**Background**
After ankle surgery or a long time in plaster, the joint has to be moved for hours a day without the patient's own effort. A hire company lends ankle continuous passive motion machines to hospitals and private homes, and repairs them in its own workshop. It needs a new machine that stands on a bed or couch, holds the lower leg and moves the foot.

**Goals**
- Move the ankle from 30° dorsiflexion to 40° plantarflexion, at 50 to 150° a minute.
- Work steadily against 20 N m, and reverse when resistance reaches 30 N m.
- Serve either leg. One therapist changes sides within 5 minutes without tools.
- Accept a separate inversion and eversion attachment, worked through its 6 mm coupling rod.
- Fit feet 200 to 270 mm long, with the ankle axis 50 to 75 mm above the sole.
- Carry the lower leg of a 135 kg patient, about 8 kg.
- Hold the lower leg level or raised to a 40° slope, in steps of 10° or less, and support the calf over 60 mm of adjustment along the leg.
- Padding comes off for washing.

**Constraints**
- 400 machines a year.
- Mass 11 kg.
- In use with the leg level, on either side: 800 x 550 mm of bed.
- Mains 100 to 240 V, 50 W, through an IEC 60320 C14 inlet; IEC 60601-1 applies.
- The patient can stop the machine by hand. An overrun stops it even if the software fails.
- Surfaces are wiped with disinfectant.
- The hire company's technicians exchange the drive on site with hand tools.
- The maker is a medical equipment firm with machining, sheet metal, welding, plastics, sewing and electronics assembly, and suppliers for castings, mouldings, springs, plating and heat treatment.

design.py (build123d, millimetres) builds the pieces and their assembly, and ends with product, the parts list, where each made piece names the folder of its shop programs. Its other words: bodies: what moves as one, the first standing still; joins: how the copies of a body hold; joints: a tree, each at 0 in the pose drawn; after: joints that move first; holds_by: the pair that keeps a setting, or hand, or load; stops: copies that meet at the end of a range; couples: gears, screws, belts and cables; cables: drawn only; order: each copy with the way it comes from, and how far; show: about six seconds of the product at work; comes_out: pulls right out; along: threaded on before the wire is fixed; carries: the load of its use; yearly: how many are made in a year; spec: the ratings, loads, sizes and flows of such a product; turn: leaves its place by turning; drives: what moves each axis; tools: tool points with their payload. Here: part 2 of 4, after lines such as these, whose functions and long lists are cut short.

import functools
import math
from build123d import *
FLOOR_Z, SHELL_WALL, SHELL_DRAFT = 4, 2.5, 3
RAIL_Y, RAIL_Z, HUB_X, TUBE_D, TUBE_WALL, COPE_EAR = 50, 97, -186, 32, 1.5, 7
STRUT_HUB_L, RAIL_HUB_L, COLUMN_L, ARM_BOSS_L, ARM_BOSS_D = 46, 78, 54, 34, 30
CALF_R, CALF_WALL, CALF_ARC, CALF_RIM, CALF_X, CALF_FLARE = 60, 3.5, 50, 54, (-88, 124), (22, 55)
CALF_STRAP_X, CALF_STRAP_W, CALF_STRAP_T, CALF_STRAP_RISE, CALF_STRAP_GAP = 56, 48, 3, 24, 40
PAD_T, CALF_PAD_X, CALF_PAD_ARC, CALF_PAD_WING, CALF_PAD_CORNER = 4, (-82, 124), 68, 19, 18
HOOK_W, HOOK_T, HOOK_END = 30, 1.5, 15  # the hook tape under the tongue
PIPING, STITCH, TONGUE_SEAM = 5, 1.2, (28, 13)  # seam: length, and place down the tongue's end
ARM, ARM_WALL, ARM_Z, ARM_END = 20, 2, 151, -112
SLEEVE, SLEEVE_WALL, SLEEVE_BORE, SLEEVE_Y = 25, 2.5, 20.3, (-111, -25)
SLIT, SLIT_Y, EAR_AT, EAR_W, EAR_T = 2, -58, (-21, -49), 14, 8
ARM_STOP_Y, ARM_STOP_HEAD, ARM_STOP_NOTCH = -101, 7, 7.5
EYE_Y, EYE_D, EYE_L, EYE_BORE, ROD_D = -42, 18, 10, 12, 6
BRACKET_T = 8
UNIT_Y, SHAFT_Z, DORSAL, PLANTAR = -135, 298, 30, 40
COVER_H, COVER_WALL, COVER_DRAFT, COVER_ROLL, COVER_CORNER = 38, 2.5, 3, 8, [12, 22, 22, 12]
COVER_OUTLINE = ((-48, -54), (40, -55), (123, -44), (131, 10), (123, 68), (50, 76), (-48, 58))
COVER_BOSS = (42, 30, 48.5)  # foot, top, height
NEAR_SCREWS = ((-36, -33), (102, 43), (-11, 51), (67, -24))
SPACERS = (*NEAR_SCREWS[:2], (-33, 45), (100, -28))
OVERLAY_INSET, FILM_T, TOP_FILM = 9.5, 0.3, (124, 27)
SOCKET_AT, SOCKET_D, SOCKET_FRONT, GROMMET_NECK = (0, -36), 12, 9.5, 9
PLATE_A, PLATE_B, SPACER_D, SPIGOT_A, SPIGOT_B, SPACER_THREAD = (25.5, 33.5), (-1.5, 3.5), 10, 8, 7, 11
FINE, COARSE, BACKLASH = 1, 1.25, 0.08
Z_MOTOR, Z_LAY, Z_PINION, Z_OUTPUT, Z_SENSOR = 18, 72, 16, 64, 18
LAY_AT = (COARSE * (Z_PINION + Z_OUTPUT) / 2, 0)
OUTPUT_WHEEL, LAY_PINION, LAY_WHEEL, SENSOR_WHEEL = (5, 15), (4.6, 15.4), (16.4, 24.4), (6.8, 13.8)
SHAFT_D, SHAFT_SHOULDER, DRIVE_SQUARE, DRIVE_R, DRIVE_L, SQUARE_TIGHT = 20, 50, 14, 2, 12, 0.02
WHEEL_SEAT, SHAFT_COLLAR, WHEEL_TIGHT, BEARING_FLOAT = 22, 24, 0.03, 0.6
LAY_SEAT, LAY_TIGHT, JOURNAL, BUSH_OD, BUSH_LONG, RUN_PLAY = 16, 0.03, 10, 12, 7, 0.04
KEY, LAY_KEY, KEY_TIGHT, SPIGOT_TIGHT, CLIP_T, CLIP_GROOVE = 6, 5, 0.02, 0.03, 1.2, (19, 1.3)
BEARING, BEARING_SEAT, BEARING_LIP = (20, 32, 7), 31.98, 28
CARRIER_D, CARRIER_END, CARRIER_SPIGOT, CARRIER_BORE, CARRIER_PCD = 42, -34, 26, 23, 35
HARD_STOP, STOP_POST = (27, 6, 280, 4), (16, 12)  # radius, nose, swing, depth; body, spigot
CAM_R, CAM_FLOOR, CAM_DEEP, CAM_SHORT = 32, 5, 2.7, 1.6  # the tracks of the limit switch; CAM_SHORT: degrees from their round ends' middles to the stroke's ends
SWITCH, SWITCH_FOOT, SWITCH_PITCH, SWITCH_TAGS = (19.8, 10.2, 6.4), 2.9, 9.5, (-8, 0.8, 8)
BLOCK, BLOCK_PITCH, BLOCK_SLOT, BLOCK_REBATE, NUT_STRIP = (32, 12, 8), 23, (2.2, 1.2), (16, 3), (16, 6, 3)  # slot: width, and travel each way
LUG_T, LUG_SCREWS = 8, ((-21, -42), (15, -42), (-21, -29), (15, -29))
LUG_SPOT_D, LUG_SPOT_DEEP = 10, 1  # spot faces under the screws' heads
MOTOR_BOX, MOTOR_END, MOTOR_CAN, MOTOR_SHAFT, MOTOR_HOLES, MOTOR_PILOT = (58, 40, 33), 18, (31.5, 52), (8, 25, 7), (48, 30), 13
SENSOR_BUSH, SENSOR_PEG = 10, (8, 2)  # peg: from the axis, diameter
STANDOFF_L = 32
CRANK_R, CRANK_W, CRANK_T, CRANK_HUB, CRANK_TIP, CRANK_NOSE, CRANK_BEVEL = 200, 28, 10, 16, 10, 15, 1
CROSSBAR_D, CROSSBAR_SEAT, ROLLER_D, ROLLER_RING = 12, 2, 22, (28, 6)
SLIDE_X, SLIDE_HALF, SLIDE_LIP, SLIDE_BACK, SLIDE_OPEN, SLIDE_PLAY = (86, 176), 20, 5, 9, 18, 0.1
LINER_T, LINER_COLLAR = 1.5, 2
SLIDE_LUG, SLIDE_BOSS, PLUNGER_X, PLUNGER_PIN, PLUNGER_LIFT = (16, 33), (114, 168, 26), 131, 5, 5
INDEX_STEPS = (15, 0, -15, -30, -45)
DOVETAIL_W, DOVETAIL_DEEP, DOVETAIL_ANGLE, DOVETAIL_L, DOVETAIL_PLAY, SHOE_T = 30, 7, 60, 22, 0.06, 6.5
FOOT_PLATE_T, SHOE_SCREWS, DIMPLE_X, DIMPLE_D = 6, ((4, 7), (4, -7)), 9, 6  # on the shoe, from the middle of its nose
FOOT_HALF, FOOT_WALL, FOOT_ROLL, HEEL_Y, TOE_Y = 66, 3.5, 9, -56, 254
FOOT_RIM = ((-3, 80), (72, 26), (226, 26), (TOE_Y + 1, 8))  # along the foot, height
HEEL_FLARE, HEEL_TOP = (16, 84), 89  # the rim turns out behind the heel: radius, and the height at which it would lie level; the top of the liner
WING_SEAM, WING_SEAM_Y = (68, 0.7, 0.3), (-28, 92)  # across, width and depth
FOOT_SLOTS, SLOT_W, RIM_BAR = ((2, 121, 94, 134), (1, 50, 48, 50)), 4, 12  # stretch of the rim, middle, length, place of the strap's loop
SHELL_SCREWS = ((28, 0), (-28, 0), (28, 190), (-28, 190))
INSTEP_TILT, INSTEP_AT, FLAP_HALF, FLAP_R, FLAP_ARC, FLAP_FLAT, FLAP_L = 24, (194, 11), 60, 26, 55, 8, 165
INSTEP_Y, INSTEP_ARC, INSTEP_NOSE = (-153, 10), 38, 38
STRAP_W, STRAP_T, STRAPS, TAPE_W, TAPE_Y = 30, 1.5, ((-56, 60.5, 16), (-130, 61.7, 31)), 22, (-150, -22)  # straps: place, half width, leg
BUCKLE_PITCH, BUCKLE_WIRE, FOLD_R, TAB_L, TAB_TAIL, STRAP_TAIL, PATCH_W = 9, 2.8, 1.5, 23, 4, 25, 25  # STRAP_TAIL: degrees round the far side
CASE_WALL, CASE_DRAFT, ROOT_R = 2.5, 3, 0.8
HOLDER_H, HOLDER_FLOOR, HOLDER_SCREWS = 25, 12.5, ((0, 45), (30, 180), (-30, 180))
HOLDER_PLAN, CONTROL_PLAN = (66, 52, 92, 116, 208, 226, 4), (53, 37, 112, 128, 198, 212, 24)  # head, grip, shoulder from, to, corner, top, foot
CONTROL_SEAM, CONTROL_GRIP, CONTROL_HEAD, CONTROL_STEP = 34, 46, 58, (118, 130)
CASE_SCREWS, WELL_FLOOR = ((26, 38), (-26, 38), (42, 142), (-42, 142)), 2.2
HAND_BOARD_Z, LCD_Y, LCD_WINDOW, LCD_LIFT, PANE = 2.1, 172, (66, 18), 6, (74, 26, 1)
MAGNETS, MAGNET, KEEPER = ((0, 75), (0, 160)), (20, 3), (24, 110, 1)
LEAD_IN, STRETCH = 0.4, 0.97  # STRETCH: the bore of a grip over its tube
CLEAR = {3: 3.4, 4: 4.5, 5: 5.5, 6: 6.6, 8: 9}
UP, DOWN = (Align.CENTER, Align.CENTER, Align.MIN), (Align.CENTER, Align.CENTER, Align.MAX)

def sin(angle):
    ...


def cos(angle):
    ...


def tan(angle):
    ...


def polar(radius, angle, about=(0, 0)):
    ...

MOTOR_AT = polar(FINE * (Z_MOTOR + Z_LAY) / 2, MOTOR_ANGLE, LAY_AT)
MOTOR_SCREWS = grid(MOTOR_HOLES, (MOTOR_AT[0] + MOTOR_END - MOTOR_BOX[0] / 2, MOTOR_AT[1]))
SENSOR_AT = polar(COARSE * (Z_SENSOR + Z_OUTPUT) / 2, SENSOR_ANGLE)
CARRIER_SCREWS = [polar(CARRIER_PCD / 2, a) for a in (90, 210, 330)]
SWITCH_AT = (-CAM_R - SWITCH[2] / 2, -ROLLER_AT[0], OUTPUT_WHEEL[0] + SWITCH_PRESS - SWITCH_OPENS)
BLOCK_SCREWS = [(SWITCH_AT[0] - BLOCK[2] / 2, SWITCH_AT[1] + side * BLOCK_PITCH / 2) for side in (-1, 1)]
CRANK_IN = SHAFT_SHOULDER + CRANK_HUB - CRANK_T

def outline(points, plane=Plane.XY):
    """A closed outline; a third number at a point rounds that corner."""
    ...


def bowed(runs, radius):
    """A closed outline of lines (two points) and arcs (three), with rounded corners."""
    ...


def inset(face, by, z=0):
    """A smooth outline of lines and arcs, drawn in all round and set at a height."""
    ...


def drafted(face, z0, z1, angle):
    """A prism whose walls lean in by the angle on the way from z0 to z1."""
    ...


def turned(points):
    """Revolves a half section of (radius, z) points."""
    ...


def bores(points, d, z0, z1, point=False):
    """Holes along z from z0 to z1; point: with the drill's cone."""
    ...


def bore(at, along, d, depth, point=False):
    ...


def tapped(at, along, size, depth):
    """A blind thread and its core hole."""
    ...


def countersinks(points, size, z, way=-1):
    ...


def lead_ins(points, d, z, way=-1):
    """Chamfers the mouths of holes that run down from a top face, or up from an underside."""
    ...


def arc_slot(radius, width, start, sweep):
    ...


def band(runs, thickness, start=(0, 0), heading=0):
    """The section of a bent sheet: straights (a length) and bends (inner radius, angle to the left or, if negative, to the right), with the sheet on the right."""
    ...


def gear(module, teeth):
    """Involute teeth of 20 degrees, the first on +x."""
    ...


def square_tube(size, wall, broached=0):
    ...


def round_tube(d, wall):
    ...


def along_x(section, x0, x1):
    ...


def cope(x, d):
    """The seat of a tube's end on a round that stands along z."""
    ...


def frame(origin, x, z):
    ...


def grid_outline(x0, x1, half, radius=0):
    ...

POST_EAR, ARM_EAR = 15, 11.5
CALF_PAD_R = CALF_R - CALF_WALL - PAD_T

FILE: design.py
def piping(points, step=5):
    """A length of bound edge along a smooth line."""
    path = Edge.make_spline([Vector(p) for p in points])
    count, rings = round(path.length / step), []
    across = Plane((0, 0, 0), z_dir=path % 0).x_dir
    for k in range(count + 1):
        way = path % (k / count)
        across = (across - way * across.dot(way)).normalized()
        rings.append(Face(Wire.make_circle(PIPING / 2, Plane(path @ (k / count), x_dir=across, z_dir=way))))
    with BuildPart() as cord:
        loft(rings)
    return cord.part


def make_stitches(length):
    with BuildPart() as row:
        Cylinder(STITCH / 2, length, align=UP)
    return row.part


def rounded_run(points, step=7):
    """Points at even steps along an open line with rounded corners (u, v, radius)."""
    with BuildLine() as run:
        FilletPolyline(*[p[:2] for p in points], radius=points[1][2])
    line = run.wire()
    count = round(line.length / step)
    return [((line @ (k / count)).X, (line @ (k / count)).Y) for k in range(count + 1)]


def wrapped(s, radius, arc):
    """Where a point s along a sheet lies that is rolled through arc each way from its middle and then runs straight: across and up."""
    angle = max(-arc, min(arc, math.degrees(s / radius)))
    rest = s - math.radians(angle) * radius
    return (radius * sin(angle) + rest * cos(angle), -radius * cos(angle) + rest * sin(angle))


def make_calf_pad_binding():
    """One half of the edge; the other is the same, turned round."""
    r, half = CALF_PAD_R + PAD_T / 2, (CALF_PAD_X[1] - CALF_PAD_X[0]) / 2 + 1.5
    s = math.radians(CALF_PAD_ARC) * r + CALF_PAD_WING + 1.5
    return piping([(x, *wrapped(v, r, CALF_PAD_ARC)) for x, v in rounded_run([(-half, 0.2), (-half, s, CALF_PAD_CORNER + 1.5), (half, s, CALF_PAD_CORNER + 1.5), (half, 0.2)])], 7)


CALF_STRAP_RUNS = [(CALF_R, 180 - CALF_STRAP_GAP), CALF_STRAP_RISE, (CALF_R, 180), CALF_STRAP_RISE]
CALF_STRAP_START = polar(CALF_R, CALF_STRAP_GAP, (0, CALF_STRAP_RISE)), 90 + CALF_STRAP_GAP


def make_calf_strap():
    """An open cuff with a loop face outside: the tongue bridges its gap."""
    with BuildPart() as strap:
        along_x(band(CALF_STRAP_RUNS, CALF_STRAP_T, *CALF_STRAP_START), -CALF_STRAP_W / 2, CALF_STRAP_W / 2)
    return strap.part


def make_calf_strap_binding():
    r = CALF_R + PIPING / 2
    with BuildPart() as cord:
        with BuildLine(Plane.YZ) as edge:
            CenterArc((0, CALF_STRAP_RISE), r, CALF_STRAP_GAP, 180 - CALF_STRAP_GAP)
            Line((-r, CALF_STRAP_RISE), (-r, 0))
            CenterArc((0, 0), r, 180, 180)
            Line((r, 0), (r, CALF_STRAP_RISE))
        with BuildSketch(Plane((0, r, CALF_STRAP_RISE))):
            Circle(PIPING / 2)
        sweep(path=edge.wire())
    return cord.part


def stadium(length, radius):
    with BuildSketch() as slot:
        SlotCenterToCenter(length, 2 * radius)
    return slot.wire()


TONGUE_W, TONGUE_END, TONGUE_R = 40, 19, CALF_R + CALF_STRAP_T
TONGUE_RUNS, TONGUE_START = [CALF_STRAP_RISE + HOOK_T, (TONGUE_R, 90), (TONGUE_R + HOOK_T, 90)], ((TONGUE_R, -CALF_STRAP_RISE), 90)
HOOK_BAND = [(TONGUE_R, 90), HOOK_END], HOOK_T, (0, TONGUE_R), 180


def tongue_end():
    half = TONGUE_W / 2
    return [(-half, 0), (-half, -TONGUE_END, 14), (half, -TONGUE_END, 14), (half, 0)]


def make_strap_tongue():
    """Its straight root is sewn to the cuff's far end; its free half carries the hook tape, and is drawn tight or peeled off by hand."""
    with BuildPart() as tongue:
        along_x(band(TONGUE_RUNS, CALF_STRAP_T, *TONGUE_START), -TONGUE_W / 2, TONGUE_W / 2)
        extrude(outline(tongue_end(), Plane.XZ.offset(TONGUE_R + HOOK_T)), CALF_STRAP_T)
    return tongue.part


def make_tongue_hook_tape():
    """Its 34 cm2 cling to the cuff's loop face with some 270 N; the drive's reaction pulls the strap with 60."""
    with BuildPart() as tape:
        along_x(band(*HOOK_BAND), -HOOK_W / 2, HOOK_W / 2)
    return tape.part


def make_tongue_binding():
    r, half = TONGUE_R + CALF_STRAP_T - 0.5, TONGUE_W / 2 + 1.5
    root, end = -r * math.pi / 2 - CALF_STRAP_RISE - HOOK_T, (r + HOOK_T) * math.pi / 2 + TONGUE_END + 1.5
    across = lambda s: -Vector(wrapped(s, r + HOOK_T, 90)) if s > 0 else Vector(0, HOOK_T) - Vector(wrapped(s, r, 90))
    return piping([(x, across(s).X, across(s).Y) for x, s in rounded_run([(-half, root), (-half, end, 15.5), (half, end, 15.5), (half, root)])])


# ---------------------------------------------------------------- swivel arm and motor slide

def make_arm():
    with BuildPart() as arm:
        along_x(square_tube(ARM, ARM_WALL), ARM_EAR, RAIL_Y - ARM_END)
        cope(0, ARM_BOSS_D)
        bores([(RAIL_Y - ARM_STOP_Y, 0)], 4, 0, -ARM)
    return arm.part


def sleeve_cuts():
    """As runs of a round cutter with its width: the slit and the cross cut in the side wall (along, up), and the cross cut and the stop screw's notch in the floor (along, across)."""
    inner, cross, outer, edge = -SLEEVE_Y[1] - SLIT, -SLIT_Y, -SLEEVE_Y[0] + ARM_STOP_NOTCH, -SLEEVE / 2 - SLIT
    side = [((inner, 0), (cross, 0), SLIT), ((cross, 0), (cross, edge), SLIT)]
    floor = [((cross, edge), (cross, SLEEVE_BORE / 2 - SLIT), SLIT), ((-ARM_STOP_Y + (ARM_STOP_NOTCH - ARM_STOP_HEAD) / 2, 0), (outer, 0), ARM_STOP_NOTCH)]
    return side, floor


def make_sleeve():
    """Its inner end is a split clamp: the knob draws the freed floor against the arm, so that the drive's torque meets no play."""
    with BuildPart() as sleeve:
        along_x(square_tube(SLEEVE, SLEEVE_WALL, SLEEVE_BORE), -SLEEVE_Y[1], -SLEEVE_Y[0])
        for plane, cuts in zip((Plane.XZ.offset(SLEEVE / 2 - SLEEVE_WALL - 0.5), Plane.XY.offset(-SLEEVE / 2 - 0.5)), sleeve_cuts()):
            with BuildSketch(plane):
                for start, end, width in cuts:
                    SlotCenterPoint((Vector(start) + Vector(end)) / 2, end, width)
            extrude(amount=SLEEVE_WALL + 1, mode=Mode.SUBTRACT)
    return sleeve.part


def ear(hole):
    wall, r = -EAR_AT[0] - SLEEVE / 2, EAR_W / 2
    with BuildPart() as lug:
        extrude(bowed([((wall, r), (0, r)), ((0, r), (-r, 0), (0, -r)), ((0, -r), (wall, -r)), ((wall, -r), (wall, r))], 0), EAR_T)
        bores([(0, 0)], hole, 0, EAR_T)
    return lug.part


def make_plain_ear():
    return ear(CLEAR[6])


def make_tapped_ear():
    return ear(6)


LUG_FACE = UNIT_Y - PLATE_B[0] + LUG_T


def bracket_outline():
    """It laps the sleeve's whole side, so that its welds lie on the two corners."""
    foot = ARM_Z - SLEEVE / 2 + 1
    return [(-99, foot, 2), (-62, foot, 2), (-62, 163, 4), (-58, 169, 4), (-100, 240, 2), (LUG_FACE, 240), (LUG_FACE, 213, 2), (-99, 166, 6)]


def make_bracket():
    with BuildPart() as bracket:
        extrude(outline(bracket_outline()), BRACKET_T)
    return bracket.part


LUG_X = (-SLEEVE / 2 - BRACKET_T - 1, 22)


def make_motor_lug():
    left, right = LUG_X
    with BuildPart() as lug:
        extrude(outline([(-28, -23, 3), (-28, -49, 3), (left, -49, 2), (left, -86, 2), (left + BRACKET_T + 2, -86, 2), (right, -57, 3), (right, -23, 3)]), LUG_T)
        bores(LUG_SCREWS, CLEAR[5], 0, LUG_T)
        bores(LUG_SCREWS, LUG_SPOT_D, 0, LUG_SPOT_DEEP)
    return lug.part


def ring_section(inner, outer, length, edge=0.5):
    return [(inner / 2, 0), (outer / 2 - edge, 0), (outer / 2, edge), (outer / 2, length - edge), (outer / 2 - edge, length), (inner / 2, length)]


def make_guide_eye():
    """Guides the coupling rod of the inversion footrest."""
    with BuildPart() as eye:
        turned(ring_section(EYE_BORE, EYE_D, EYE_L))
        bore((0, 0, EYE_L / 2), (0, 1, 0), 3, EYE_D)
    return eye.part


def make_guide_bush():
    with BuildPart() as bush:
        turned(ring_section(ROD_D + 0.5, EYE_BORE - 0.04, EYE_L))
    return bush.part


# ---------------------------------------------------------------- gear unit

def plate_a_outline():
    return outline([(-43, -42, 8), (108, -37, 8), (110, 52, 8), (-5, 60, 30), (-42, 53, 9)])


def plate_b_outline():
    return outline([(-43.5, -48, 8), (48, -48, 20), (108, -37, 8), (110, 60, 8), (30, 60, 30), (-43.5, 53, 9)])


def lever_window():
    return Pos(-CAM_R, SWITCH_AT[1]) * outline(grid_outline(-3.5, 3.5, 12, 2))


STOP_AT, PEG_AT = (-HARD_STOP[0], 0), (SENSOR_AT[0] - SENSOR_PEG[0], SENSOR_AT[1])
NEAR_SEATS = (([LAY_AT], BUSH_OD), (SPACERS, SPIGOT_A), ([STOP_AT], STOP_POST[1]))
FAR_SEATS = (([LAY_AT], BUSH_OD), (SPACERS, SPIGOT_B))


def make_near_plate():
    t = PLATE_A[1] - PLATE_A[0]
    with BuildPart() as plate:
        extrude(plate_a_outline(), t)
        bores([(0, 0)], BEARING_LIP, 0, t)
        bores([(0, 0)], BEARING_SEAT, t, t - BEARING[2])
        lead_ins([(0, 0)], BEARING_SEAT, t)
        for points, d in NEAR_SEATS:
            bores(points, d, 0, t)
            lead_ins(points, d, 0, 1)
        bores(NEAR_SCREWS[2:], 4, 0, t)
    return plate.part


def make_far_plate():
    t = PLATE_B[1] - PLATE_B[0]
    with BuildPart() as plate:
        extrude(plate_b_outline(), t)
        extrude(lever_window(), t, mode=Mode.SUBTRACT)
        for points, d in FAR_SEATS:
            bores(points, d, 0, t)
            lead_ins(points, d, t)
        for at, d in (((0, 0), CARRIER_SPIGOT), (MOTOR_AT, MOTOR_PILOT)):
            bores([at], d, 0, t)
            lead_ins([at], d, 0, 1)
        bores([SENSOR_AT], SENSOR_BUSH + 0.1, 0, t)
        bores([PEG_AT], SENSOR_PEG[1] + 0.1, 0, t)
        bores(BLOCK_SCREWS, 3, 0, t)
        bores(MOTOR_SCREWS + CARRIER_SCREWS, CLEAR[4], 0, t)
        countersinks(CARRIER_SCREWS, 4, t)
        bores(LUG_SCREWS, 5, 0, t)
    return plate.part


def spacer_section():
    (a0, a1), (b0, b1), big, small = PLATE_A, PLATE_B, (SPIGOT_A + SPIGOT_TIGHT) / 2, SPIGOT_B / 2 - 0.02
    return [(0, b0 + 0.5), (small - 0.4, b0 + 0.5), (small, b0 + 0.9), (small, b1), (SPACER_D / 2, b1), (SPACER_D / 2, a0), (big, a0), (big, a1 - 0.9), (big - 0.4, a1 - 0.3), (0, a1 - 0.3)]


def make_spacer():
    with BuildPart() as spacer:
        turned(spacer_section())
        for (_, z), inward in ((spacer_section()[0], 1), (spacer_section()[-1], -1)):
            tapped((0, 0, z), (0, 0, inward), 4, SPACER_THREAD)
    return spacer.part


def stop_post_section():
    (a0, a1), nose, body, spigot = PLATE_A, HARD_STOP[1] / 2, STOP_POST[0] / 2, (STOP_POST[1] + SPIGOT_TIGHT) / 2
    tip, root = OUTPUT_WHEEL[1] - HARD_STOP[3] + 0.5, OUTPUT_WHEEL[1] + 1
    return [(0, tip), (nose - 0.4, tip), (nose, tip + 0.4), (nose, root), (body, root + 1.5), (body, a0), (spigot, a0), (spigot, a1 - 0.9), (spigot - 0.4, a1 - 0.3), (0, a1 - 0.3)]


def make_stop_post():
    """Its nose runs in the output wheel's groove, and ends the turn before the potentiometer's own stops do."""
    with BuildPart() as stop:
        turned(stop_post_section())
    return stop.part


BLOCK_TOP, BLOCK_WEB, SWITCH_HOLES = PLATE_B[0] - SWITCH_AT[2], BLOCK[2] - BLOCK_REBATE[1], [(side * SWITCH_PITCH / 2, 0) for side in (-1, 1)]


def block_slots():
    width, travel = BLOCK_SLOT
    return [Pos(at) * Rot(0, 0, 90) * Face(stadium(2 * travel, width / 2)) for at in SWITCH_HOLES]


def make_switch_block():
    """Its slots take up the scatter of the switch and the shaft. With the far cover off and the roller on the wheel's face, the switch is slid in until it opens and then 0.8 further."""
    length, height, thick = BLOCK
    with BuildPart() as block:
        with Locations((0, BLOCK_TOP - height / 2)):
            Box(length, height, thick, align=DOWN)
        with Locations((0, BLOCK_TOP - height / 2, -thick)):
            Box(BLOCK_REBATE[0], height, BLOCK_REBATE[1], align=UP, mode=Mode.SUBTRACT)
        extrude(block_slots(), thick, dir=(0, 0, -1), mode=Mode.SUBTRACT)
        for side in (-1, 1):
            bore((side * BLOCK_PITCH / 2, BLOCK_TOP, -thick / 2), (0, -1, 0), 3.2, height)
    return block.part


def make_nut_strip():
    with BuildPart() as strip:
        Box(*NUT_STRIP, align=UP)
        bores(SWITCH_HOLES, 2, 0, NUT_STRIP[2])
    return strip.part


CARRIER_L = PLATE_B[0] - CARRIER_END


def carrier_section():
    spigot, seat, r = CARRIER_SPIGOT / 2 - 0.015, BEARING_SEAT / 2, CARRIER_BORE / 2
    floor = CARRIER_L - BEARING[2]
    return [(r, -3), (spigot - 0.4, -3), (spigot, -2.6), (spigot, 0), (CARRIER_D / 2, 0), (CARRIER_D / 2, CARRIER_L - 0.5), (CARRIER_D / 2 - 0.5, CARRIER_L), (seat + 0.5, CARRIER_L), (seat, CARRIER_L - 0.5),
            (seat, floor), (BEARING_LIP / 2, floor), (BEARING_LIP / 2, floor - 1), (r, floor - 1)]


def make_bearing_carrier():
    with BuildPart() as carrier:
        turned(carrier_section())
        for x, y in CARRIER_SCREWS:
            tapped((x, -y, 0), (0, 0, 1), 4, 10)
    return carrier.part


def keyseat(radius, width, depth, z0, z1):
    with BuildSketch(Plane.YZ.offset(radius - depth)) as slot:
        with Locations((0, (z0 + z1) / 2)):
            SlotOverall(z1 - z0, width - KEY_TIGHT, rotation=90)
    extrude(slot.sketch, width, mode=Mode.SUBTRACT)


def keyway(width, to):
    Box(to, width, 100, align=(Align.MIN, Align.CENTER, Align.CENTER), mode=Mode.SUBTRACT)


def tip_radius(module, teeth):
    return module * (teeth / 2 + 1)


def cut_teeth(module, teeth, z0, z1):
    with BuildSketch(Plane.XY.offset(z0)) as gaps:
        Circle(tip_radius(module, teeth) + 1)
        add(gear(module, teeth), mode=Mode.SUBTRACT)
    extrude(gaps.sketch, z1 - z0, mode=Mode.SUBTRACT)


PINION_HUB, PINION_NECK, PINION_SCREW_Z, PINION_BORE, JOURNAL_END = (16, 4.5), (15, 12.5), 8.5, MOTOR_SHAFT[0] + 0.02, 31.5


def motor_pinion_section():
    """It sits on the gear motor's shaft over its whole length, and has no bearing of its own."""
    (hub, z0), (t0, t1), (neck, z1), r, tip = PINION_HUB, LAY_WHEEL, PINION_NECK, PINION_BORE / 2, tip_radius(FINE, Z_MOTOR)
    return [(r, z0 + LEAD_IN), (r + LEAD_IN, z0), (hub / 2, z0), (hub / 2, z1), (neck / 2, z1), (neck / 2, t0), (tip, t0), (tip, t1), (r, t1)]


def make_motor_pinion():
    with BuildPart() as pinion:
        turned(motor_pinion_section())
        cut_teeth(FINE, Z_MOTOR, *LAY_WHEEL)
        bore((0, 0, PINION_SCREW_Z), (1, 0, 0), 4, PINION_HUB[0])
    return pinion.part


LAY_KEY_SEAT, OUTPUT_KEY_SEAT, LAY_KEYWAY, OUTPUT_KEYWAY = 3, 3.5, LAY_SEAT / 2 + 2.3, WHEEL_SEAT / 2 + 2.8  # DIN 6885


def lay_keyseat():
    """Along the shaft and across: it runs out of the seat's end."""
    return outline(grid_outline(LAY_PINION[1], LAY_WHEEL[1] + 2, (LAY_KEY - KEY_TIGHT) / 2, 1))


def lay_shaft_section(stock=0):
    (p0, p1), r, tip, seat = LAY_PINION, (JOURNAL - RUN_PLAY) / 2 + stock, tip_radius(COARSE, Z_PINION), (LAY_SEAT + LAY_TIGHT) / 2 + stock
    start = PLATE_B[1] + 1 - BUSH_LONG
    return [(0, start), (r - 0.5, start), (r, start + 0.5), (r, p0), (tip, p0), (tip, p1), (seat, p1), (seat, LAY_WHEEL[1] - 0.4), (seat - 0.4, LAY_WHEEL[1]), (r, LAY_WHEEL[1]), (r, JOURNAL_END - 0.5), (r - 0.5, JOURNAL_END), (0, JOURNAL_END)]


def make_lay_shaft():
    with BuildPart() as shaft:
        turned(lay_shaft_section())
        cut_teeth(COARSE, Z_PINION, *LAY_PINION)
        extrude(Plane((LAY_SEAT / 2 - LAY_KEY_SEAT, 0, 0), x_dir=(0, 0, 1), z_dir=(1, 0, 0)) * lay_keyseat(), LAY_KEY, mode=Mode.SUBTRACT)
    return shaft.part


def lay_wheel_section():
    (t0, t1), tip, r = LAY_WHEEL, tip_radius(FINE, Z_LAY), LAY_SEAT / 2
    return [(r, LAY_PINION[1] + LEAD_IN), (r + LEAD_IN, LAY_PINION[1]), (12.5, LAY_PINION[1]), (12.5, t0), (tip, t0), (tip, t1), (r + LEAD_IN, t1), (r, t1 - LEAD_IN)]


def make_lay_wheel():
    with BuildPart() as wheel:
        turned(lay_wheel_section())
        cut_teeth(FINE, Z_LAY, *LAY_WHEEL)
        keyway(LAY_KEY, LAY_KEYWAY)
    return wheel.part


def output_wheel_section():
    (t0, t1), tip, r = OUTPUT_WHEEL, tip_radius(COARSE, Z_OUTPUT), WHEEL_SEAT / 2
    return [(r, t0 + LEAD_IN), (r + LEAD_IN, t0), (tip, t0), (tip, t1), (r + LEAD_IN, t1), (r, t1 - LEAD_IN)]


def hard_stop_groove():
    radius, pin, swing, _ = HARD_STOP
    return arc_slot(radius, pin + 0.6, 90 - swing / 2, swing)


CAM_SWEEP = DORSAL + PLANTAR - 2 * CAM_SHORT
CAM_STARTS = (CAM_SHORT - PLANTAR, 180 - DORSAL + CAM_SHORT)


def make_output_wheel():
    """The limit switch's roller lies free in one of two tracks, one for each leg. About 4 degrees past either end of the stroke it has climbed out, and opens the switch."""
    with BuildPart() as wheel:
        turned(output_wheel_section())
        cut_teeth(COARSE, Z_OUTPUT, *OUTPUT_WHEEL)
        keyway(KEY, OUTPUT_KEYWAY)
        extrude(Pos(0, 0, OUTPUT_WHEEL[1]) * hard_stop_groove(), -HARD_STOP[3], mode=Mode.SUBTRACT)
        face, floor, mouth = OUTPUT_WHEEL[0], CAM_FLOOR / 2, CAM_FLOOR / 2 + CAM_DEEP
        track = outline([(CAM_R - mouth, face), (CAM_R + mouth, face), (CAM_R + floor, face + CAM_DEEP), (CAM_R - floor, face + CAM_DEEP)], Plane.XZ)
        ramp = outline([(CAM_R, face), (CAM_R + mouth, face), (CAM_R + floor, face + CAM_DEEP), (CAM_R, face + CAM_DEEP)], Plane.XZ)
        for start in CAM_STARTS:
            revolve(track.rotate(Axis.Z, start), Axis.Z, CAM_SWEEP, mode=Mode.SUBTRACT)
            for angle, turn in ((start, 180), (start + CAM_SWEEP, 0)):
                end = Axis((*polar(CAM_R, angle), 0), (0, 0, 1))
                revolve(ramp.rotate(Axis.Z, angle).rotate(end, turn), end, 180, mode=Mode.SUBTRACT)
    return wheel.part


SENSOR_SHAFT, SENSOR_TIGHT = (6, 1.5), 0.06  # diameter, flat from the axis


def sensor_hole(tight=0):
    with BuildSketch() as hole:
        Circle((SENSOR_SHAFT[0] - tight) / 2)
        with Locations((SENSOR_SHAFT[1], 0)):
            Rectangle(2, 8, align=(Align.MIN, Align.CENTER), mode=Mode.SUBTRACT)
    return hole.face()


def make_sensor_pinion():
    with BuildPart() as pinion:
        extrude(Pos(0, 0, SENSOR_WHEEL[0]) * gear(COARSE, Z_SENSOR), SENSOR_WHEEL[1] - SENSOR_WHEEL[0])
        extrude(sensor_hole(SENSOR_TIGHT), 20, mode=Mode.SUBTRACT)
    return pinion.part


SHAFT_END, OUTPUT_KEY_Z = SHAFT_SHOULDER + DRIVE_L - 0.3, (OUTPUT_WHEEL[0] - KEY / 2, OUTPUT_WHEEL[1] + KEY / 2)
CLIPS = (CARRIER_END - CLIP_T, PLATE_A[1] + BEARING_FLOAT)
CLIP_GROOVES = [z - (CLIP_GROOVE[1] - CLIP_T) / 2 for z in CLIPS]


def drive_square(tight=0):
    with BuildSketch() as square:
        RectangleRounded(DRIVE_SQUARE + tight, DRIVE_SQUARE + tight, DRIVE_R + tight / 2)
    return square.face()


def output_shaft_section():
    """The far bearing is pressed to its shoulder and locates the shaft; the near one slides, and floats between the collar and its circlip. The wheel is pressed to the collar."""
    far, near, neck, seat, collar, end = SHAFT_D / 2 + 0.005, SHAFT_D / 2 - 0.01, WHEEL_SEAT / 2 - 0.2, (WHEEL_SEAT + WHEEL_TIGHT) / 2, SHAFT_COLLAR / 2, SHAFT_D / 2 - 0.5
    shoulder, (t0, t1), top = CARRIER_END + BEARING[2], OUTPUT_WHEEL, PLATE_A[1] - BEARING[2] - BEARING_FLOAT
    return [(0, -SHAFT_END), (end, -SHAFT_END), (end, -SHAFT_SHOULDER), (far, 1 - SHAFT_SHOULDER), (far, shoulder), (neck, shoulder), (neck, t0 - 1), (seat, t0), (seat, t1), (collar, t1), (collar, top),
            (near, top), (near, SHAFT_SHOULDER - 1), (end, SHAFT_SHOULDER), (end, SHAFT_END), (0, SHAFT_END)]


def make_output_shaft():
    with BuildPart() as shaft:
        turned(output_shaft_section())
        for end in (-1, 1):
            with BuildSketch(Plane.XY.offset(end * SHAFT_SHOULDER)):
                Circle(SHAFT_D)
                add(drive_square(SQUARE_TIGHT), mode=Mode.SUBTRACT)
            extrude(amount=end * DRIVE_L, mode=Mode.SUBTRACT)
            chamfer(shaft.faces().sort_by(Axis.Z)[min(-end, 0)].edges(), LEAD_IN)
            tapped((0, 0, end * SHAFT_END), (0, 0, -end), 6, 13)
        for z in CLIP_GROOVES:  # for circlips DIN 471
            extrude(Pos(0, 0, z) * round_tube(SHAFT_D + 2, (SHAFT_D + 2 - CLIP_GROOVE[0]) / 2), CLIP_GROOVE[1], mode=Mode.SUBTRACT)
        keyseat(WHEEL_SEAT / 2, KEY, OUTPUT_KEY_SEAT, *OUTPUT_KEY_Z)
    return shaft.part


# ---------------------------------------------------------------- motor covers

def cover_outline(side):
    a, bottom, b, nose, c, top, d = [(x, side * y) for x, y in COVER_OUTLINE]
    return bowed([(a, bottom, b), (b, nose, c), (c, top, d), (d, a)], COVER_CORNER)


def cover_boss_section(wall):
    foot, top, height = COVER_BOSS
    return [(0, COVER_H - 5), (foot / 2 - wall, COVER_H - 5), (foot / 2 - wall - 0.3, COVER_H + 3 - wall * 0.6, 1), (top / 2 + 1 - wall * 0.8, COVER_H + 5 - wall, 2), (top / 2 - wall, height - wall, 3 - wall), (0, height - wall)]


@functools.cache
def cover_dome(side, wall):
    with BuildPart() as dome:
        add(drafted(inset(cover_outline(side), wall), 0, COVER_H - wall, COVER_DRAFT))
        fillet(dome.faces().sort_by(Axis.Z)[-1].edges(), COVER_ROLL - wall)
        turned(cover_boss_section(wall))
    return dome.solid()


LIP = (1.3, 1.2)  # height, thickness


def motor_cover(side, screws, seat):
    with BuildPart() as cover:
        add(cover_dome(side, 0))
        add(cover_dome(side, COVER_WALL), mode=Mode.SUBTRACT)
        for x, y in screws:
            add(rooted_post(x, side * y, seat, COVER_H - COVER_WALL, 4.3, 4.5))
            bores([(x, side * y)], CLEAR[4], seat, COVER_H)
        bores([(0, 0)], SHAFT_D + 1, COVER_H, COVER_BOSS[2])
        plan = cover_outline(side)
        if side > 0:  # the lip that enters the other cover
            extrude(inset(plan, COVER_WALL - LIP[1]) - inset(plan, COVER_WALL), -LIP[0])
        else:
            extrude(inset(plan, COVER_WALL - LIP[1] - 0.15), LIP[0] + 0.2, mode=Mode.SUBTRACT)
            add(lug_notch(), mode=Mode.SUBTRACT)
            bores([(SOCKET_AT[0], -SOCKET_AT[1])], SOCKET_D + 0.2, COVER_H - COVER_WALL, COVER_H)
    return cover.part


def lug_notch():
    top = LUG_T - PLATE_B[0] + 0.7
    lug = outline([(LUG_X[0] - 1, -1), (LUG_X[1] + 1, -1), (LUG_X[1] + 0.5, top, 1), (LUG_X[0] - 0.5, top, 1)], Plane.XZ)
    return Solid.extrude(Pos(0, 48, 0) * lug, (0, 12, 0))


def make_near_cover():
    return motor_cover(1, NEAR_SCREWS, PLATE_A[1])


def make_far_cover():
    return motor_cover(-1, SPACERS, STANDOFF_L - PLATE_B[0])


def overlay(side, screws):
    with BuildPart() as film:
        extrude(inset(cover_outline(side), OVERLAY_INSET), FILM_T)
        bores([(0, 0)], COVER_BOSS[0] + 0.5, 0, FILM_T)
        bores([(x, side * y) for x, y in screws], 8.5, 0, FILM_T)
        if side < 0:
            bores([(SOCKET_AT[0], -SOCKET_AT[1])], SOCKET_D + 0.5, 0, FILM_T)
    return film.part


def make_near_overlay():
    return overlay(1, NEAR_SCREWS)

def make_far_overlay():
    return overlay(-1, SPACERS)


TOP_ARC = Edge.make_three_point_arc(*COVER_OUTLINE[4:])
TOP_FILM_ARC = math.degrees(TOP_FILM[0] / TOP_ARC.radius)


def make_top_overlay():
    r = TOP_ARC.radius
    with BuildPart() as film:
        along_x(band([(r, TOP_FILM_ARC)], FILM_T, polar(r, 90 - TOP_FILM_ARC / 2, (0, -r)), 180 - TOP_FILM_ARC / 2), 0, TOP_FILM[1])
    return film.part


# ---------------------------------------------------------------- cranks and footrest

def crank_outline():
    half, tip = CRANK_W / 2, CRANK_R + CRANK_TIP
    side = [(-CRANK_NOSE, half - 4, 3), (2, half, 20), (tip - 20, half, 20), (tip, half - 4, 3)]
    return outline([*side, *[(x, -y, r) for x, y, r in side[::-1]]])


CRANK_BOSS_X, INDEX_DEEP = 16, 6


def make_crank():
    step = CRANK_HUB - CRANK_T
    with BuildPart() as crank:
        extrude(crank_outline(), CRANK_HUB)
        chamfer(crank.faces().sort_by(Axis.Z)[-1].edges(), CRANK_BEVEL)
        with Locations((CRANK_BOSS_X, 0, 0)):
            Box(2 * CRANK_R, 2 * CRANK_W, step, align=(Align.MIN, Align.CENTER, Align.MIN), mode=Mode.SUBTRACT)
        extrude(drive_square(), DRIVE_L, mode=Mode.SUBTRACT)
        chamfer(crank.faces().sort_by(Axis.Z)[0].inner_wires()[0].edges(), LEAD_IN)
        bores([(CRANK_R, 0)], CROSSBAR_D, step, step + CROSSBAR_SEAT)
        bores([(0, 0), (CRANK_R, 0)], CLEAR[6], 0, CRANK_HUB)
        countersinks([(0, 0), (CRANK_R, 0)], 6, CRANK_HUB)
        for shift in INDEX_STEPS:
            bore((PLUNGER_X + shift, CRANK_W / 2, step + CRANK_T / 2), (0, -1, 0), PLUNGER_PIN + 0.1, INDEX_DEEP, point=True)
    return crank.part


CROSSBAR_HALF, SPIGOT_L = CRANK_IN + CROSSBAR_SEAT, 4


def crossbar_section():
    r = CROSSBAR_D / 2 - 0.03
    side = [(CROSSBAR_D / 2, CROSSBAR_HALF - SPIGOT_L), (r, CROSSBAR_HALF - SPIGOT_L), (r, CROSSBAR_HALF - 0.5), (r - 0.5, CROSSBAR_HALF), (0, CROSSBAR_HALF)]
    return [*side, *[(x, -z) for x, z in side[::-1]]]


def make_crossbar():
    with BuildPart() as bar:
        turned(crossbar_section())
        for end in (-1, 1):
            tapped((0, 0, end * CROSSBAR_HALF), (0, 0, -end), 6, 12)
    return bar.part


def crossbar_sleeve_section():
    (ring, width), r, half, inner = ROLLER_RING, ROLLER_D / 2, CRANK_IN - 0.2, CROSSBAR_D / 2 + 0.1
    side = [(inner, half), (r - 0.5, half), (r, half - 0.5), (r, width / 2), (ring / 2 - 1, width / 2), (ring / 2, width / 2 - 1)]
    return [*side, *[(x, -z) for x, z in side[::-1]]]


def make_crossbar_sleeve():
    with BuildPart() as sleeve:
        turned(crossbar_sleeve_section())
    return sleeve.part


SLIDE_Z = (CRANK_IN - SLIDE_LIP, CRANK_IN + CRANK_T + SLIDE_BACK)
TEE_HALF, TEE_H, CRANK_MID = CRANK_W / 2 + SLIDE_PLAY + LINER_T, CRANK_T + 2 * (SLIDE_PLAY + LINER_T), CRANK_IN + CRANK_T / 2
DOVETAIL_Z = SLIDE_Z[1] + SLIDE_LUG[1] - DOVETAIL_L
WING_X = RAIL_Y - UNIT_Y - DOVETAIL_Z
WING_SCREWS = [(side * (x - WING_X), side * y) for side in (1, -1) for x, y in SHOE_SCREWS]


def slide_outline():
    (x0, x1), (z0, z1), (thick, reach) = SLIDE_X, SLIDE_Z, SLIDE_LUG
    return outline([(x0, z0), (x1, z0), (x1, z1, 2), (x0 + thick, z1, 10), (x0 + thick, z1 + reach, 2), (x0, z1 + reach)], Plane.XZ)


def dovetail(play, height):
    """It widens from z = 0 up, has a round nose about the origin, and runs along x."""
    root = (DOVETAIL_W - play) / 2 - DOVETAIL_DEEP / tan(DOVETAIL_ANGLE)
    half = [(root, 0), (root + height / tan(DOVETAIL_ANGLE), height)]
    with BuildPart() as tail:
        along_x(outline([*half, *[(-y, z) for y, z in half[::-1]]]), 0, DOVETAIL_L)
        revolve(outline([(0, 0), *half, (0, height)], Plane.YZ), Axis.Z, 180)
    return tail.solid()


def make_footrest_slide():
    with BuildPart() as slide:
        extrude(Pos(0, -SLIDE_HALF, 0) * slide_outline(), SLIDE_HALF + SLIDE_BOSS[2], dir=(0, 1, 0))
        for x0, x1 in ((0, SLIDE_BOSS[0]), (SLIDE_BOSS[1], 200)):
            add(Solid.make_box(x1 - x0, 20, 200, Plane((x0, SLIDE_HALF, 0))), mode=Mode.SUBTRACT)
        with Locations((PLUNGER_X, 0, CRANK_MID)):  # the tee slot for the crank and its liners
            Box(200, 2 * TEE_HALF, TEE_H + 0.05, mode=Mode.SUBTRACT)
            Box(200, SLIDE_OPEN, 20, align=DOWN, mode=Mode.SUBTRACT)
        bore((PLUNGER_X, 0, CRANK_MID), (0, 1, 0), 10, 40)  # M10 x 1
        add(frame((SLIDE_X[0], 0, DOVETAIL_Z), (0, 0, 1), (1, 0, 0)) * dovetail(0, DOVETAIL_DEEP), mode=Mode.SUBTRACT)
        bore((SLIDE_X[0], 0, DOVETAIL_Z + DIMPLE_X), (1, 0, 0), 6, SLIDE_LUG[0] + 10)
    return slide.part


LINER_HALF, LINER_LEG, LINER_HOLE = (SLIDE_X[1] - SLIDE_X[0]) / 2 + 0.05, TEE_HALF - SLIDE_OPEN / 2, 10.2


def make_slide_liner():
    """A channel on each edge of the crank; its collars lie against the slide's ends, and the plunger passes through its hole."""
    with BuildPart() as liner:
        with Locations((0, 0, LINER_COLLAR)):
            Box(2 * (LINER_HALF + LINER_COLLAR), TEE_H, LINER_LEG + LINER_COLLAR, align=DOWN)
        Box(2 * LINER_HALF, TEE_H, LINER_COLLAR, align=UP, mode=Mode.SUBTRACT)
        with Locations((0, 0, -LINER_T)):
            Box(200, TEE_H - 2 * LINER_T, LINER_LEG, align=DOWN, mode=Mode.SUBTRACT)
        bores([(0, 0)], LINER_HOLE, 0, -LINER_T)
    return liner.part


def make_wing_shoe():
    with BuildPart() as shoe:
        add(dovetail(DOVETAIL_PLAY, SHOE_T))
        bores(SHOE_SCREWS, 5, 0, SHOE_T)
        add(Solid.make_cone(DIMPLE_D / 2, 0, DIMPLE_D / 2, Plane((DIMPLE_X, 0, SHOE_T), z_dir=(0, 0, -1))), mode=Mode.SUBTRACT)
    return shoe.part


def make_foot_plate():
    """It has a wing and a shoe on each side, one for each leg."""
    right = [(40, -28, 30), (111, -22, 6), (111, 36, 6), (94, 48, 8), (65, 94, 6), (73, 150, 90), (66, 226, 24)]
    with BuildPart() as plate:
        extrude(outline([*right, (0, 236, 200), *[(-x, y, r) for x, y, r in right[::-1]]]), FOOT_PLATE_T)
        extrude(Pos(0, 118) * outline(grid_outline(-32, 32, 48, 16)), FOOT_PLATE_T, mode=Mode.SUBTRACT)  # saves weight
        with Locations(*[(side * WING_SEAM[0], sum(WING_SEAM_Y) / 2, FOOT_PLATE_T) for side in (-1, 1)]):  # the seam at each wing's root; wings and plate are cut in one piece
            Box(WING_SEAM[1], WING_SEAM_Y[1] - WING_SEAM_Y[0], WING_SEAM[2], align=DOWN, mode=Mode.SUBTRACT)
        bores(WING_SCREWS, CLEAR[5], 0, FOOT_PLATE_T)
        bores(SHELL_SCREWS + HOLDER_SCREWS, 4, 0, FOOT_PLATE_T)
    return plate.part


@functools.cache
def foot_body(wall):
    """The shell as it is formed, before it is trimmed: its skin, or with a wall the room inside."""
    half, heel = FOOT_HALF - wall, HEEL_Y + FOOT_HALF
    end, flare, top = TOE_Y + 25 - wall, HEEL_FLARE[0] + wall, HEEL_FLARE[1] + wall
    plan = bowed([((-half, heel), (0, heel - half), (half, heel)), ((half, heel), (half, end)), ((half, end), (-half, end)), ((-half, end), (-half, heel))], [0, 0, 20 - wall, 20 - wall])
    with BuildPart() as body:
        add(drafted(inset(plan, -wall * tan(SHELL_DRAFT)), wall, top, -SHELL_DRAFT))
        fillet(body.faces().sort_by(Axis.Z)[0].edges(), FOOT_ROLL - wall)
        extrude(inset(plan, -top * tan(SHELL_DRAFT) - flare - 1, top), 1)
        fillet(body.faces().filter_by(Plane.XY).sort_by(Axis.Z)[-2].inner_wires()[0].edges(), flare)
    return body.solid()


def foot_side():
    """The rim seen from the side."""
    heel, waist, ball, toe = FOOT_RIM
    return outline([(-80, -5), (TOE_Y + 1, -5), toe, (*ball, 30), (*waist, 40), heel, (-80, heel[1])])


def foot_plan():
    half = FOOT_HALF + 6
    right = [(half + 6, -90), (half + 6, 40), (half, 60), (half, TOE_Y, 26)]
    return outline([*right, *[(-p[0], *p[1:]) for p in right[::-1]]])


def rim_place(stretch, y, below):
    """A place under the rim of the foot shell, seen from the side, with x along the rim."""
    (y0, z0), (y1, z1) = FOOT_RIM[stretch - 1:stretch + 1]
    return Pos(y, z0 + (z1 - z0) * (y - y0) / (y1 - y0)) * Rot(0, 0, math.degrees(math.atan2(z1 - z0, y1 - y0))) * Pos(0, -below)


def strap_slots():
    return [rim_place(k, y, RIM_BAR + SLOT_W / 2) * Face(stadium(length - SLOT_W, SLOT_W / 2)) for k, y, length, _ in FOOT_SLOTS]


def make_foot_shell():
    with BuildPart() as shell:
        add(foot_body(0))
        add(foot_body(FOOT_WALL), mode=Mode.SUBTRACT)
        extrude(Plane.YZ * foot_side(), 80, both=True, mode=Mode.INTERSECT)
        extrude(foot_plan(), 90, mode=Mode.INTERSECT)
        extrude([Plane.YZ * slot for slot in strap_slots()], 80, both=True, mode=Mode.SUBTRACT)
        bores(SHELL_SCREWS, CLEAR[4], 0, FOOT_WALL)
        countersinks(SHELL_SCREWS, 4, FOOT_WALL)
    return shell.part


SOLE_HALF, SOLE_TOE, SOLE_TOP = FLAP_HALF - 1, TOE_Y - 6, FOOT_WALL + PAD_T
INSTEP = Pos(0, *INSTEP_AT) * Rot(-INSTEP_TILT, 0, 0)
FLAP_MID = Vector(polar(FLAP_R, FLAP_ARC, (FLAP_HALF - FLAP_R, 0))) + Vector(-sin(FLAP_ARC), cos(FLAP_ARC)) * FLAP_FLAT / 2
INSTEP_R = FLAP_MID.X / cos(FLAP_ARC)
INSTEP_CENTRE = FLAP_MID.Y - INSTEP_R * sin(FLAP_ARC)


def make_sole_pad():
    heel = HEEL_Y + FOOT_HALF - SOLE_HALF
    with BuildPart() as pad:
        extrude(outline([(-SOLE_HALF, heel, SOLE_HALF - 1), (SOLE_HALF, heel, SOLE_HALF - 1), (SOLE_HALF, SOLE_TOE, 28), (-SOLE_HALF, SOLE_TOE, 28)]), PAD_T)
    return pad.part


def make_sole_binding():
    x, y = SOLE_HALF - 1, SOLE_TOE + 1
    return piping([(u, v, PAD_T + 1.5) for u, v in rounded_run([(-x, INSTEP_AT[0] + 6), (-x, y, 28), (x, y, 28), (x, INSTEP_AT[0] + 6)])])


WING_ARC, WING_ROOT = ((227, 0), (213, 36), (178, 45)), ((178, 38), (205, 26), (205, 0))  # along the foot, height


def wing_outline():
    corners = (WING_ARC[-1], *WING_ROOT, WING_ARC[0])
    return bowed([WING_ARC, *zip(corners, corners[1:])], 0)


def make_toe_wing():
    with BuildPart() as wing:
        extrude(wing_outline(), PAD_T)
    return wing.part


def make_toe_wing_binding():
    edge = Edge.make_three_point_arc(*WING_ARC)
    points = [edge @ (k / 12) for k in range(1, 13)]
    return piping([p + (p - edge.arc_center).normalized() * 1.5 + Vector(0, 0, PAD_T / 2) for p in points])


def flap_leg(y):
    """How far the boot's side reaches down to the sole pad."""
    return (INSTEP_AT[1] - SOLE_TOP - y * sin(INSTEP_TILT)) / cos(INSTEP_TILT)


def boot_side(side):
    section = band([(FLAP_R - PAD_T, FLAP_ARC), FLAP_FLAT], PAD_T, (FLAP_HALF - PAD_T, 0), 90)
    with BuildPart() as flap:
        extrude(Plane.XZ * section, FLAP_L, dir=(0, -1, 0))
        extrude(outline([(0, 0), (-FLAP_L, 0), (-FLAP_L, -flap_leg(-FLAP_L)), (0, -flap_leg(0))], Plane.YZ.offset(FLAP_HALF - PAD_T)), PAD_T)
        if side < 0:
            mirror(about=Plane.YZ, mode=Mode.REPLACE)
    return flap.part


def make_far_boot_side():
    return boot_side(1)


def make_near_boot_side():
    return boot_side(-1)


BOOT_EDGE, BOOT_END = FLAP_R * math.radians(30), -FLAP_L - 0.5


def boot_binding(side, run, radius=FLAP_R + 0.5):
    """Along places on the boot's side: along the foot, and round its curve."""
    across = lambda s: polar(radius, math.degrees(s / FLAP_R), (FLAP_HALF - FLAP_R, 0))
    return piping([(side * across(s)[0], y, across(s)[1]) for y, s in run])


def make_far_boot_binding():
    return boot_binding(1, rounded_run([(1, 2.5), (1, BOOT_EDGE, 9), (BOOT_END, BOOT_EDGE)], 4))


def make_near_boot_binding():
    return boot_binding(-1, [(-2.5, BOOT_EDGE), (BOOT_END, BOOT_EDGE)])


def make_toe_binding():
    return boot_binding(-1, [(1.5, s) for s in range(3, 32, 4)], FLAP_R - 1.5)


HEEL_LEG, HEEL_R = 60, FLAP_HALF - PAD_T
HEEL_BAND = [HEEL_LEG, (HEEL_R, 180), HEEL_LEG], PAD_T, (-HEEL_R, HEEL_LEG), -90
HEEL_PLANE = Plane((0, HEEL_Y + FOOT_WALL - SOLE_TOP * tan(SHELL_DRAFT) + FLAP_HALF / cos(SHELL_DRAFT), SOLE_TOP), x_dir=(1, 0, 0), z_dir=(0, -sin(SHELL_DRAFT), cos(SHELL_DRAFT)))


def heel_seam():
    """Where the liner meets the ankle end of the boot's side: along the foot and height, at the sole and at the top."""
    return [(INSTEP_AT[0] - FLAP_L / cos(INSTEP_TILT) + (z - INSTEP_AT[1]) * tan(INSTEP_TILT), z) for z in (SOLE_TOP, HEEL_TOP)]


def make_heel_liner():
    """It carries the boot round the heel, lies on the shell's heel wall and stands above its rim."""
    with BuildPart() as liner:
        extrude(HEEL_PLANE * band(*HEEL_BAND), HEEL_TOP, both=True)
        extrude(outline([(-80, SOLE_TOP), *heel_seam(), (-80, HEEL_TOP)], Plane.YZ), 80, both=True, mode=Mode.INTERSECT)
    return liner.part


def make_heel_binding():
    r, z = HEEL_R + PAD_T / 2, HEEL_TOP + 1.5
    centre = HEEL_PLANE.origin.Y - (z - SOLE_TOP) * tan(SHELL_DRAFT)
    half = r * math.pi / 2 + heel_seam()[1][0] - centre
    return piping([(x, centre + y, z) for x, y in (wrapped(half * k / 20, r, 90) for k in range(-20, 21))], 7)


def instep_edge(count=12, grow=0):
    """Half of the pad's outline from the corner of the ankle end to the toe: angle round the instep, and place along it."""
    y0, y1, r, arc = INSTEP_Y[0] - grow, INSTEP_Y[1] + grow, 14, INSTEP_ARC + math.degrees(grow / INSTEP_R)
    corner = [(arc - math.degrees(r / INSTEP_R) * (1 - sin(90 * k / count)), y0 + r * (1 - cos(90 * k / count))) for k in range(count + 1)]
    nose = [(arc * cos(90 * k / count), y1 - INSTEP_NOSE * (1 - sin(90 * k / count))) for k in range(count + 1)]
    return corner, nose


def make_instep_pad():
    corner, nose = instep_edge()

    def seen_at(z):
        place = lambda run, side: [(side * z * tan(a), y, z) for a, y in run]
        curve = lambda points: Edge.make_spline([Vector(p) for p in points], parameters=list(range(len(points))))
        right, left, toe = curve(place(corner, 1)), curve(place(corner, -1)), curve(place(nose, 1) + place(nose, -1)[-2::-1])
        return Wire([right, Edge.make_line(right @ 1, toe @ 0), toe, Edge.make_line(toe @ 1, left @ 1), left, Edge.make_line(left @ 0, right @ 0)])

    with BuildPart() as pad:
        extrude(Plane.XZ.offset(-INSTEP_Y[1] - 5) * band([(INSTEP_R, 2 * INSTEP_ARC + 10)], PAD_T, polar(INSTEP_R, 85 - INSTEP_ARC), 175 - INSTEP_ARC), INSTEP_Y[1] - INSTEP_Y[0] + 10, dir=(0, -1, 0))
        add(Solid.make_loft([seen_at(0.5 * INSTEP_R), seen_at(1.2 * INSTEP_R)], ruled=True), mode=Mode.INTERSECT)
    return pad.part


def make_instep_binding():
    (corner, nose), r = instep_edge(4, 1.5), INSTEP_R + PAD_T - 1
    straight = [(nose[0][0], corner[-1][1] + (nose[0][1] - corner[-1][1]) * k / 16) for k in range(1, 16)]
    half = [*[(0.3 + corner[0][0] * k / 3, corner[0][1]) for k in range(3)], *corner, *straight, *nose]
    return piping([(r * sin(a), y, r * cos(a)) for a, y in half + [(-a, y) for a, y in half[-2::-1]]], 7)


TAPE_T = 1


def make_instep_tape():
    """Its hooks hold the pad to the loop faces of both foot straps, wherever these lie along it."""
    r = INSTEP_R + PAD_T
    arc = math.degrees(TAPE_W / r)
    with BuildPart() as tape:
        extrude(Plane.XZ.offset(-TAPE_Y[1]) * band([(r, arc)], TAPE_T, polar(r, 90 - arc / 2), 180 - arc / 2), TAPE_Y[1] - TAPE_Y[0], dir=(0, -1, 0))
    return tape.part


STRAP_TOP, STRAP_BEND = INSTEP_R + PAD_T + TAPE_T, FLAP_R - 4
TAB_RUNS = [TAB_L, (FOLD_R, -180), TAB_TAIL]


def strap_arch(half, leg):
    """The strap's straight up the boot's side and its straight beside the instep; and the straight and the angle that it has on the near side, down to the buckle."""
    flat = (half - STRAP_BEND * (1 - cos(FLAP_ARC)) - STRAP_TOP * cos(FLAP_ARC)) / sin(FLAP_ARC)
    side = leg + INSTEP_CENTRE + (STRAP_TOP - STRAP_BEND) * sin(FLAP_ARC) - flat * cos(FLAP_ARC)
    spare = side - TAB_L - BUCKLE_PITCH
    return side, flat, max(spare, 0), FLAP_ARC + math.degrees(min(spare, 0) / (STRAP_BEND + STRAP_T + FOLD_R))


def strap_runs(half, leg):
    """Up the far side of the boot, over the instep, through the buckle and back over itself; and where it starts."""
    side, flat, near, angle = strap_arch(half, leg)
    over, out = 180 - 2 * FLAP_ARC, STRAP_T + 2 * FOLD_R
    there = [side, (STRAP_BEND, FLAP_ARC), flat, (STRAP_TOP, over), flat, (STRAP_BEND, angle), near]
    back = [near, (STRAP_BEND + out, -angle), flat, (STRAP_TOP + out, -over), flat, (STRAP_BEND + out, -STRAP_TAIL)]
    return [run for run in (*there, (FOLD_R, -180), *back) if run], (half, -leg)


def foot_strap(half, leg):
    runs, start = strap_runs(half, leg)
    with BuildPart() as strap:
        extrude(Plane.XZ * band(runs, STRAP_T, start, 90), STRAP_W / 2, both=True)
    return strap.part


def make_buckle_tab():
    with BuildPart() as tab:
        extrude(Plane.XZ * band(TAB_RUNS, STRAP_T, (0, 0), 90), STRAP_W / 2, both=True)
    return tab.part


PATCH_BAND = [(STRAP_TOP + STRAP_T, 180 - 2 * FLAP_ARC)], 2 * FOLD_R, polar(STRAP_TOP + STRAP_T, FLAP_ARC), 90 + FLAP_ARC


def make_hook_patch():
    """Sewn under the strap's free end, it clings to the strap below at any length."""
    with BuildPart() as patch:
        extrude(Plane.XZ * band(*PATCH_BAND), PATCH_W / 2, both=True)
    return patch.part


def make_toe_strap():
    return foot_strap(*STRAPS[0][1:])


def make_ankle_strap():
    return foot_strap(*STRAPS[1][1:])


LOOP_R = FOOT_WALL / 2 + 0.05
LOOP_RUNS = [RIM_BAR / 2 - 0.2, (LOOP_R, 180), RIM_BAR, (LOOP_R, 180), RIM_BAR / 2 - 0.2]


def make_strap_loop():
    with BuildPart() as loop:
        along_x(band(LOOP_RUNS, STRAP_T, (LOOP_R, 0.2), 90), -STRAP_W / 2, STRAP_W / 2)
    return loop.part


# ---------------------------------------------------------------- hand control and its holder

def tee_plan(head, grip, low, high, corner, top, foot, radius=12):
    right = [(grip, foot), (grip, low), (head, high), (head, corner)]
    left = [(-x, y) for x, y in right[::-1]]
    runs = [*zip(right, right[1:]), (right[-1], (0, top), left[0]), *zip(left, left[1:]), (left[-1], right[0])]
    return bowed(runs, radius)


def holder_pocket(wall):
    with BuildPart() as pocket:
        add(drafted(inset(tee_plan(*CONTROL_PLAN), 0.4 - wall), HOLDER_FLOOR - wall, HOLDER_H + 1, -CASE_DRAFT))
        fillet(pocket.faces().sort_by(Axis.Z)[0].edges(), ROOT_R + wall)
    return pocket.solid()


@functools.cache
def holder_body(wall):
    with BuildPart() as body:
        add(drafted(inset(tee_plan(*HOLDER_PLAN, 18), wall), 0, HOLDER_H - wall, CASE_DRAFT))
        fillet(body.faces().sort_by(Axis.Z)[-1].edges(), 3.5 - wall)
        add(holder_pocket(wall), mode=Mode.SUBTRACT)
        if not wall:
            countersinks(HOLDER_SCREWS, 4, HOLDER_FLOOR)
    return body.solid()


def post(x, y, z0, z1, r0, r1):
    """A round post between two heights, with its radius at each."""
    (z0, r0), (z1, r1) = sorted(((z0, r0), (z1, r1)))
    return Solid.make_cone(r0, r1, z1 - z0, Plane((x, y, z0)))


def rooted_post(x, y, tip, root, r0, r1):
    """A post that stands on a wall at the height of its root, where it is rounded into it."""
    way, r = math.copysign(1, root - tip), ROOT_R
    with BuildPart() as boss:
        turned([(0, tip), (r0, tip), (r1, root, r), (r1 + r + 0.1, root), (r1 + r + 0.1, root + way * 0.3), (0, root + way * 0.3)])
    return Pos(x, y, 0) * boss.part


def make_control_holder():
    with BuildPart() as holder:
        add(holder_body(0))
        add(holder_body(CASE_WALL), mode=Mode.SUBTRACT)
        for x, y in HOLDER_SCREWS:
            add(rooted_post(x, y, 0, HOLDER_FLOOR - CASE_WALL, 4.3, 4.5))
            add(post(x, y, 0, HOLDER_FLOOR, CLEAR[4] / 2 + 0.2, CLEAR[4] / 2), mode=Mode.SUBTRACT)
        countersinks(HOLDER_SCREWS, 4, HOLDER_FLOOR)
    return holder.part


BACK_H = CONTROL_SEAM - HOLDER_FLOOR - MAGNET[1] - KEEPER[2]


def make_keeper_plate():
    width, length, t = KEEPER
    with BuildPart() as plate:
        extrude(outline(grid_outline(-width / 2, width / 2, length / 2, 4)), t)
    return plate.part


def lead_notch():
    return Solid.make_cylinder(GROMMET_NECK / 2, 7, Plane((0, CONTROL_PLAN[6] - 2, 0), z_dir=(0, 1, 0)))


@functools.cache
def back_body(wall):
    with BuildPart() as body:
        add(drafted(inset(tee_plan(*CONTROL_PLAN), wall), 0, wall - BACK_H, CASE_DRAFT))
        fillet(body.faces().sort_by(Axis.Z)[0].edges(), 5 - wall)
    return body.solid()


def screw_wells():
    return [post(x, y, -BACK_H, HAND_BOARD_Z - WELL_FLOOR, 3.5, 3.2) for x, y in CASE_SCREWS]


def make_control_back():
    with BuildPart() as back:
        add(back_body(0))
        add(back_body(CASE_WALL), mode=Mode.SUBTRACT)
        add([rooted_post(x, y, HAND_BOARD_Z, CASE_WALL - BACK_H, 5, 5.3) for x, y in CASE_SCREWS])
        add([*screw_wells(), lead_notch()], mode=Mode.SUBTRACT)
        bores(CASE_SCREWS, 3.2, -2, HAND_BOARD_Z)
    return back.part


@functools.cache
def front_body(wall):
    (y0, y1), grip, head = CONTROL_STEP, CONTROL_GRIP - CONTROL_SEAM - wall, CONTROL_HEAD - CONTROL_SEAM - wall
    shift = wall * tan(22.5)
    side = outline([(0, -1), (230, -1), (230, head), (y1 + shift, head, 8 - wall), (y0 + shift, grip, 6 + wall), (0, grip)], Plane.YZ)
    with BuildPart() as body:
        add(drafted(inset(tee_plan(*CONTROL_PLAN), wall), 0, 30, CASE_DRAFT))
        extrude(side, 80, both=True, mode=Mode.INTERSECT)
        walls = body.faces().filter_by(lambda f: abs(abs(f.normal_at().Z) - sin(CASE_DRAFT)) < 0.01)
        fillet([e for e in body.edges() if e.bounding_box().min.Z > 1 and sum(any(e.is_same(k) for k in f.edges()) for f in walls) == 1], 4 - wall)
    return body.solid()


def pane_outline(play=0):
    return outline(grid_outline(-PANE[0] / 2 - play, PANE[0] / 2 + play, PANE[1] / 2 + play, 3 + play))


PANE_Z = CONTROL_HEAD - CONTROL_SEAM - PANE[2]


def pane_seat():
    return Solid.extrude(Pos(0, LCD_Y, PANE_Z) * pane_outline(0.2), (0, 0, PANE[2]))
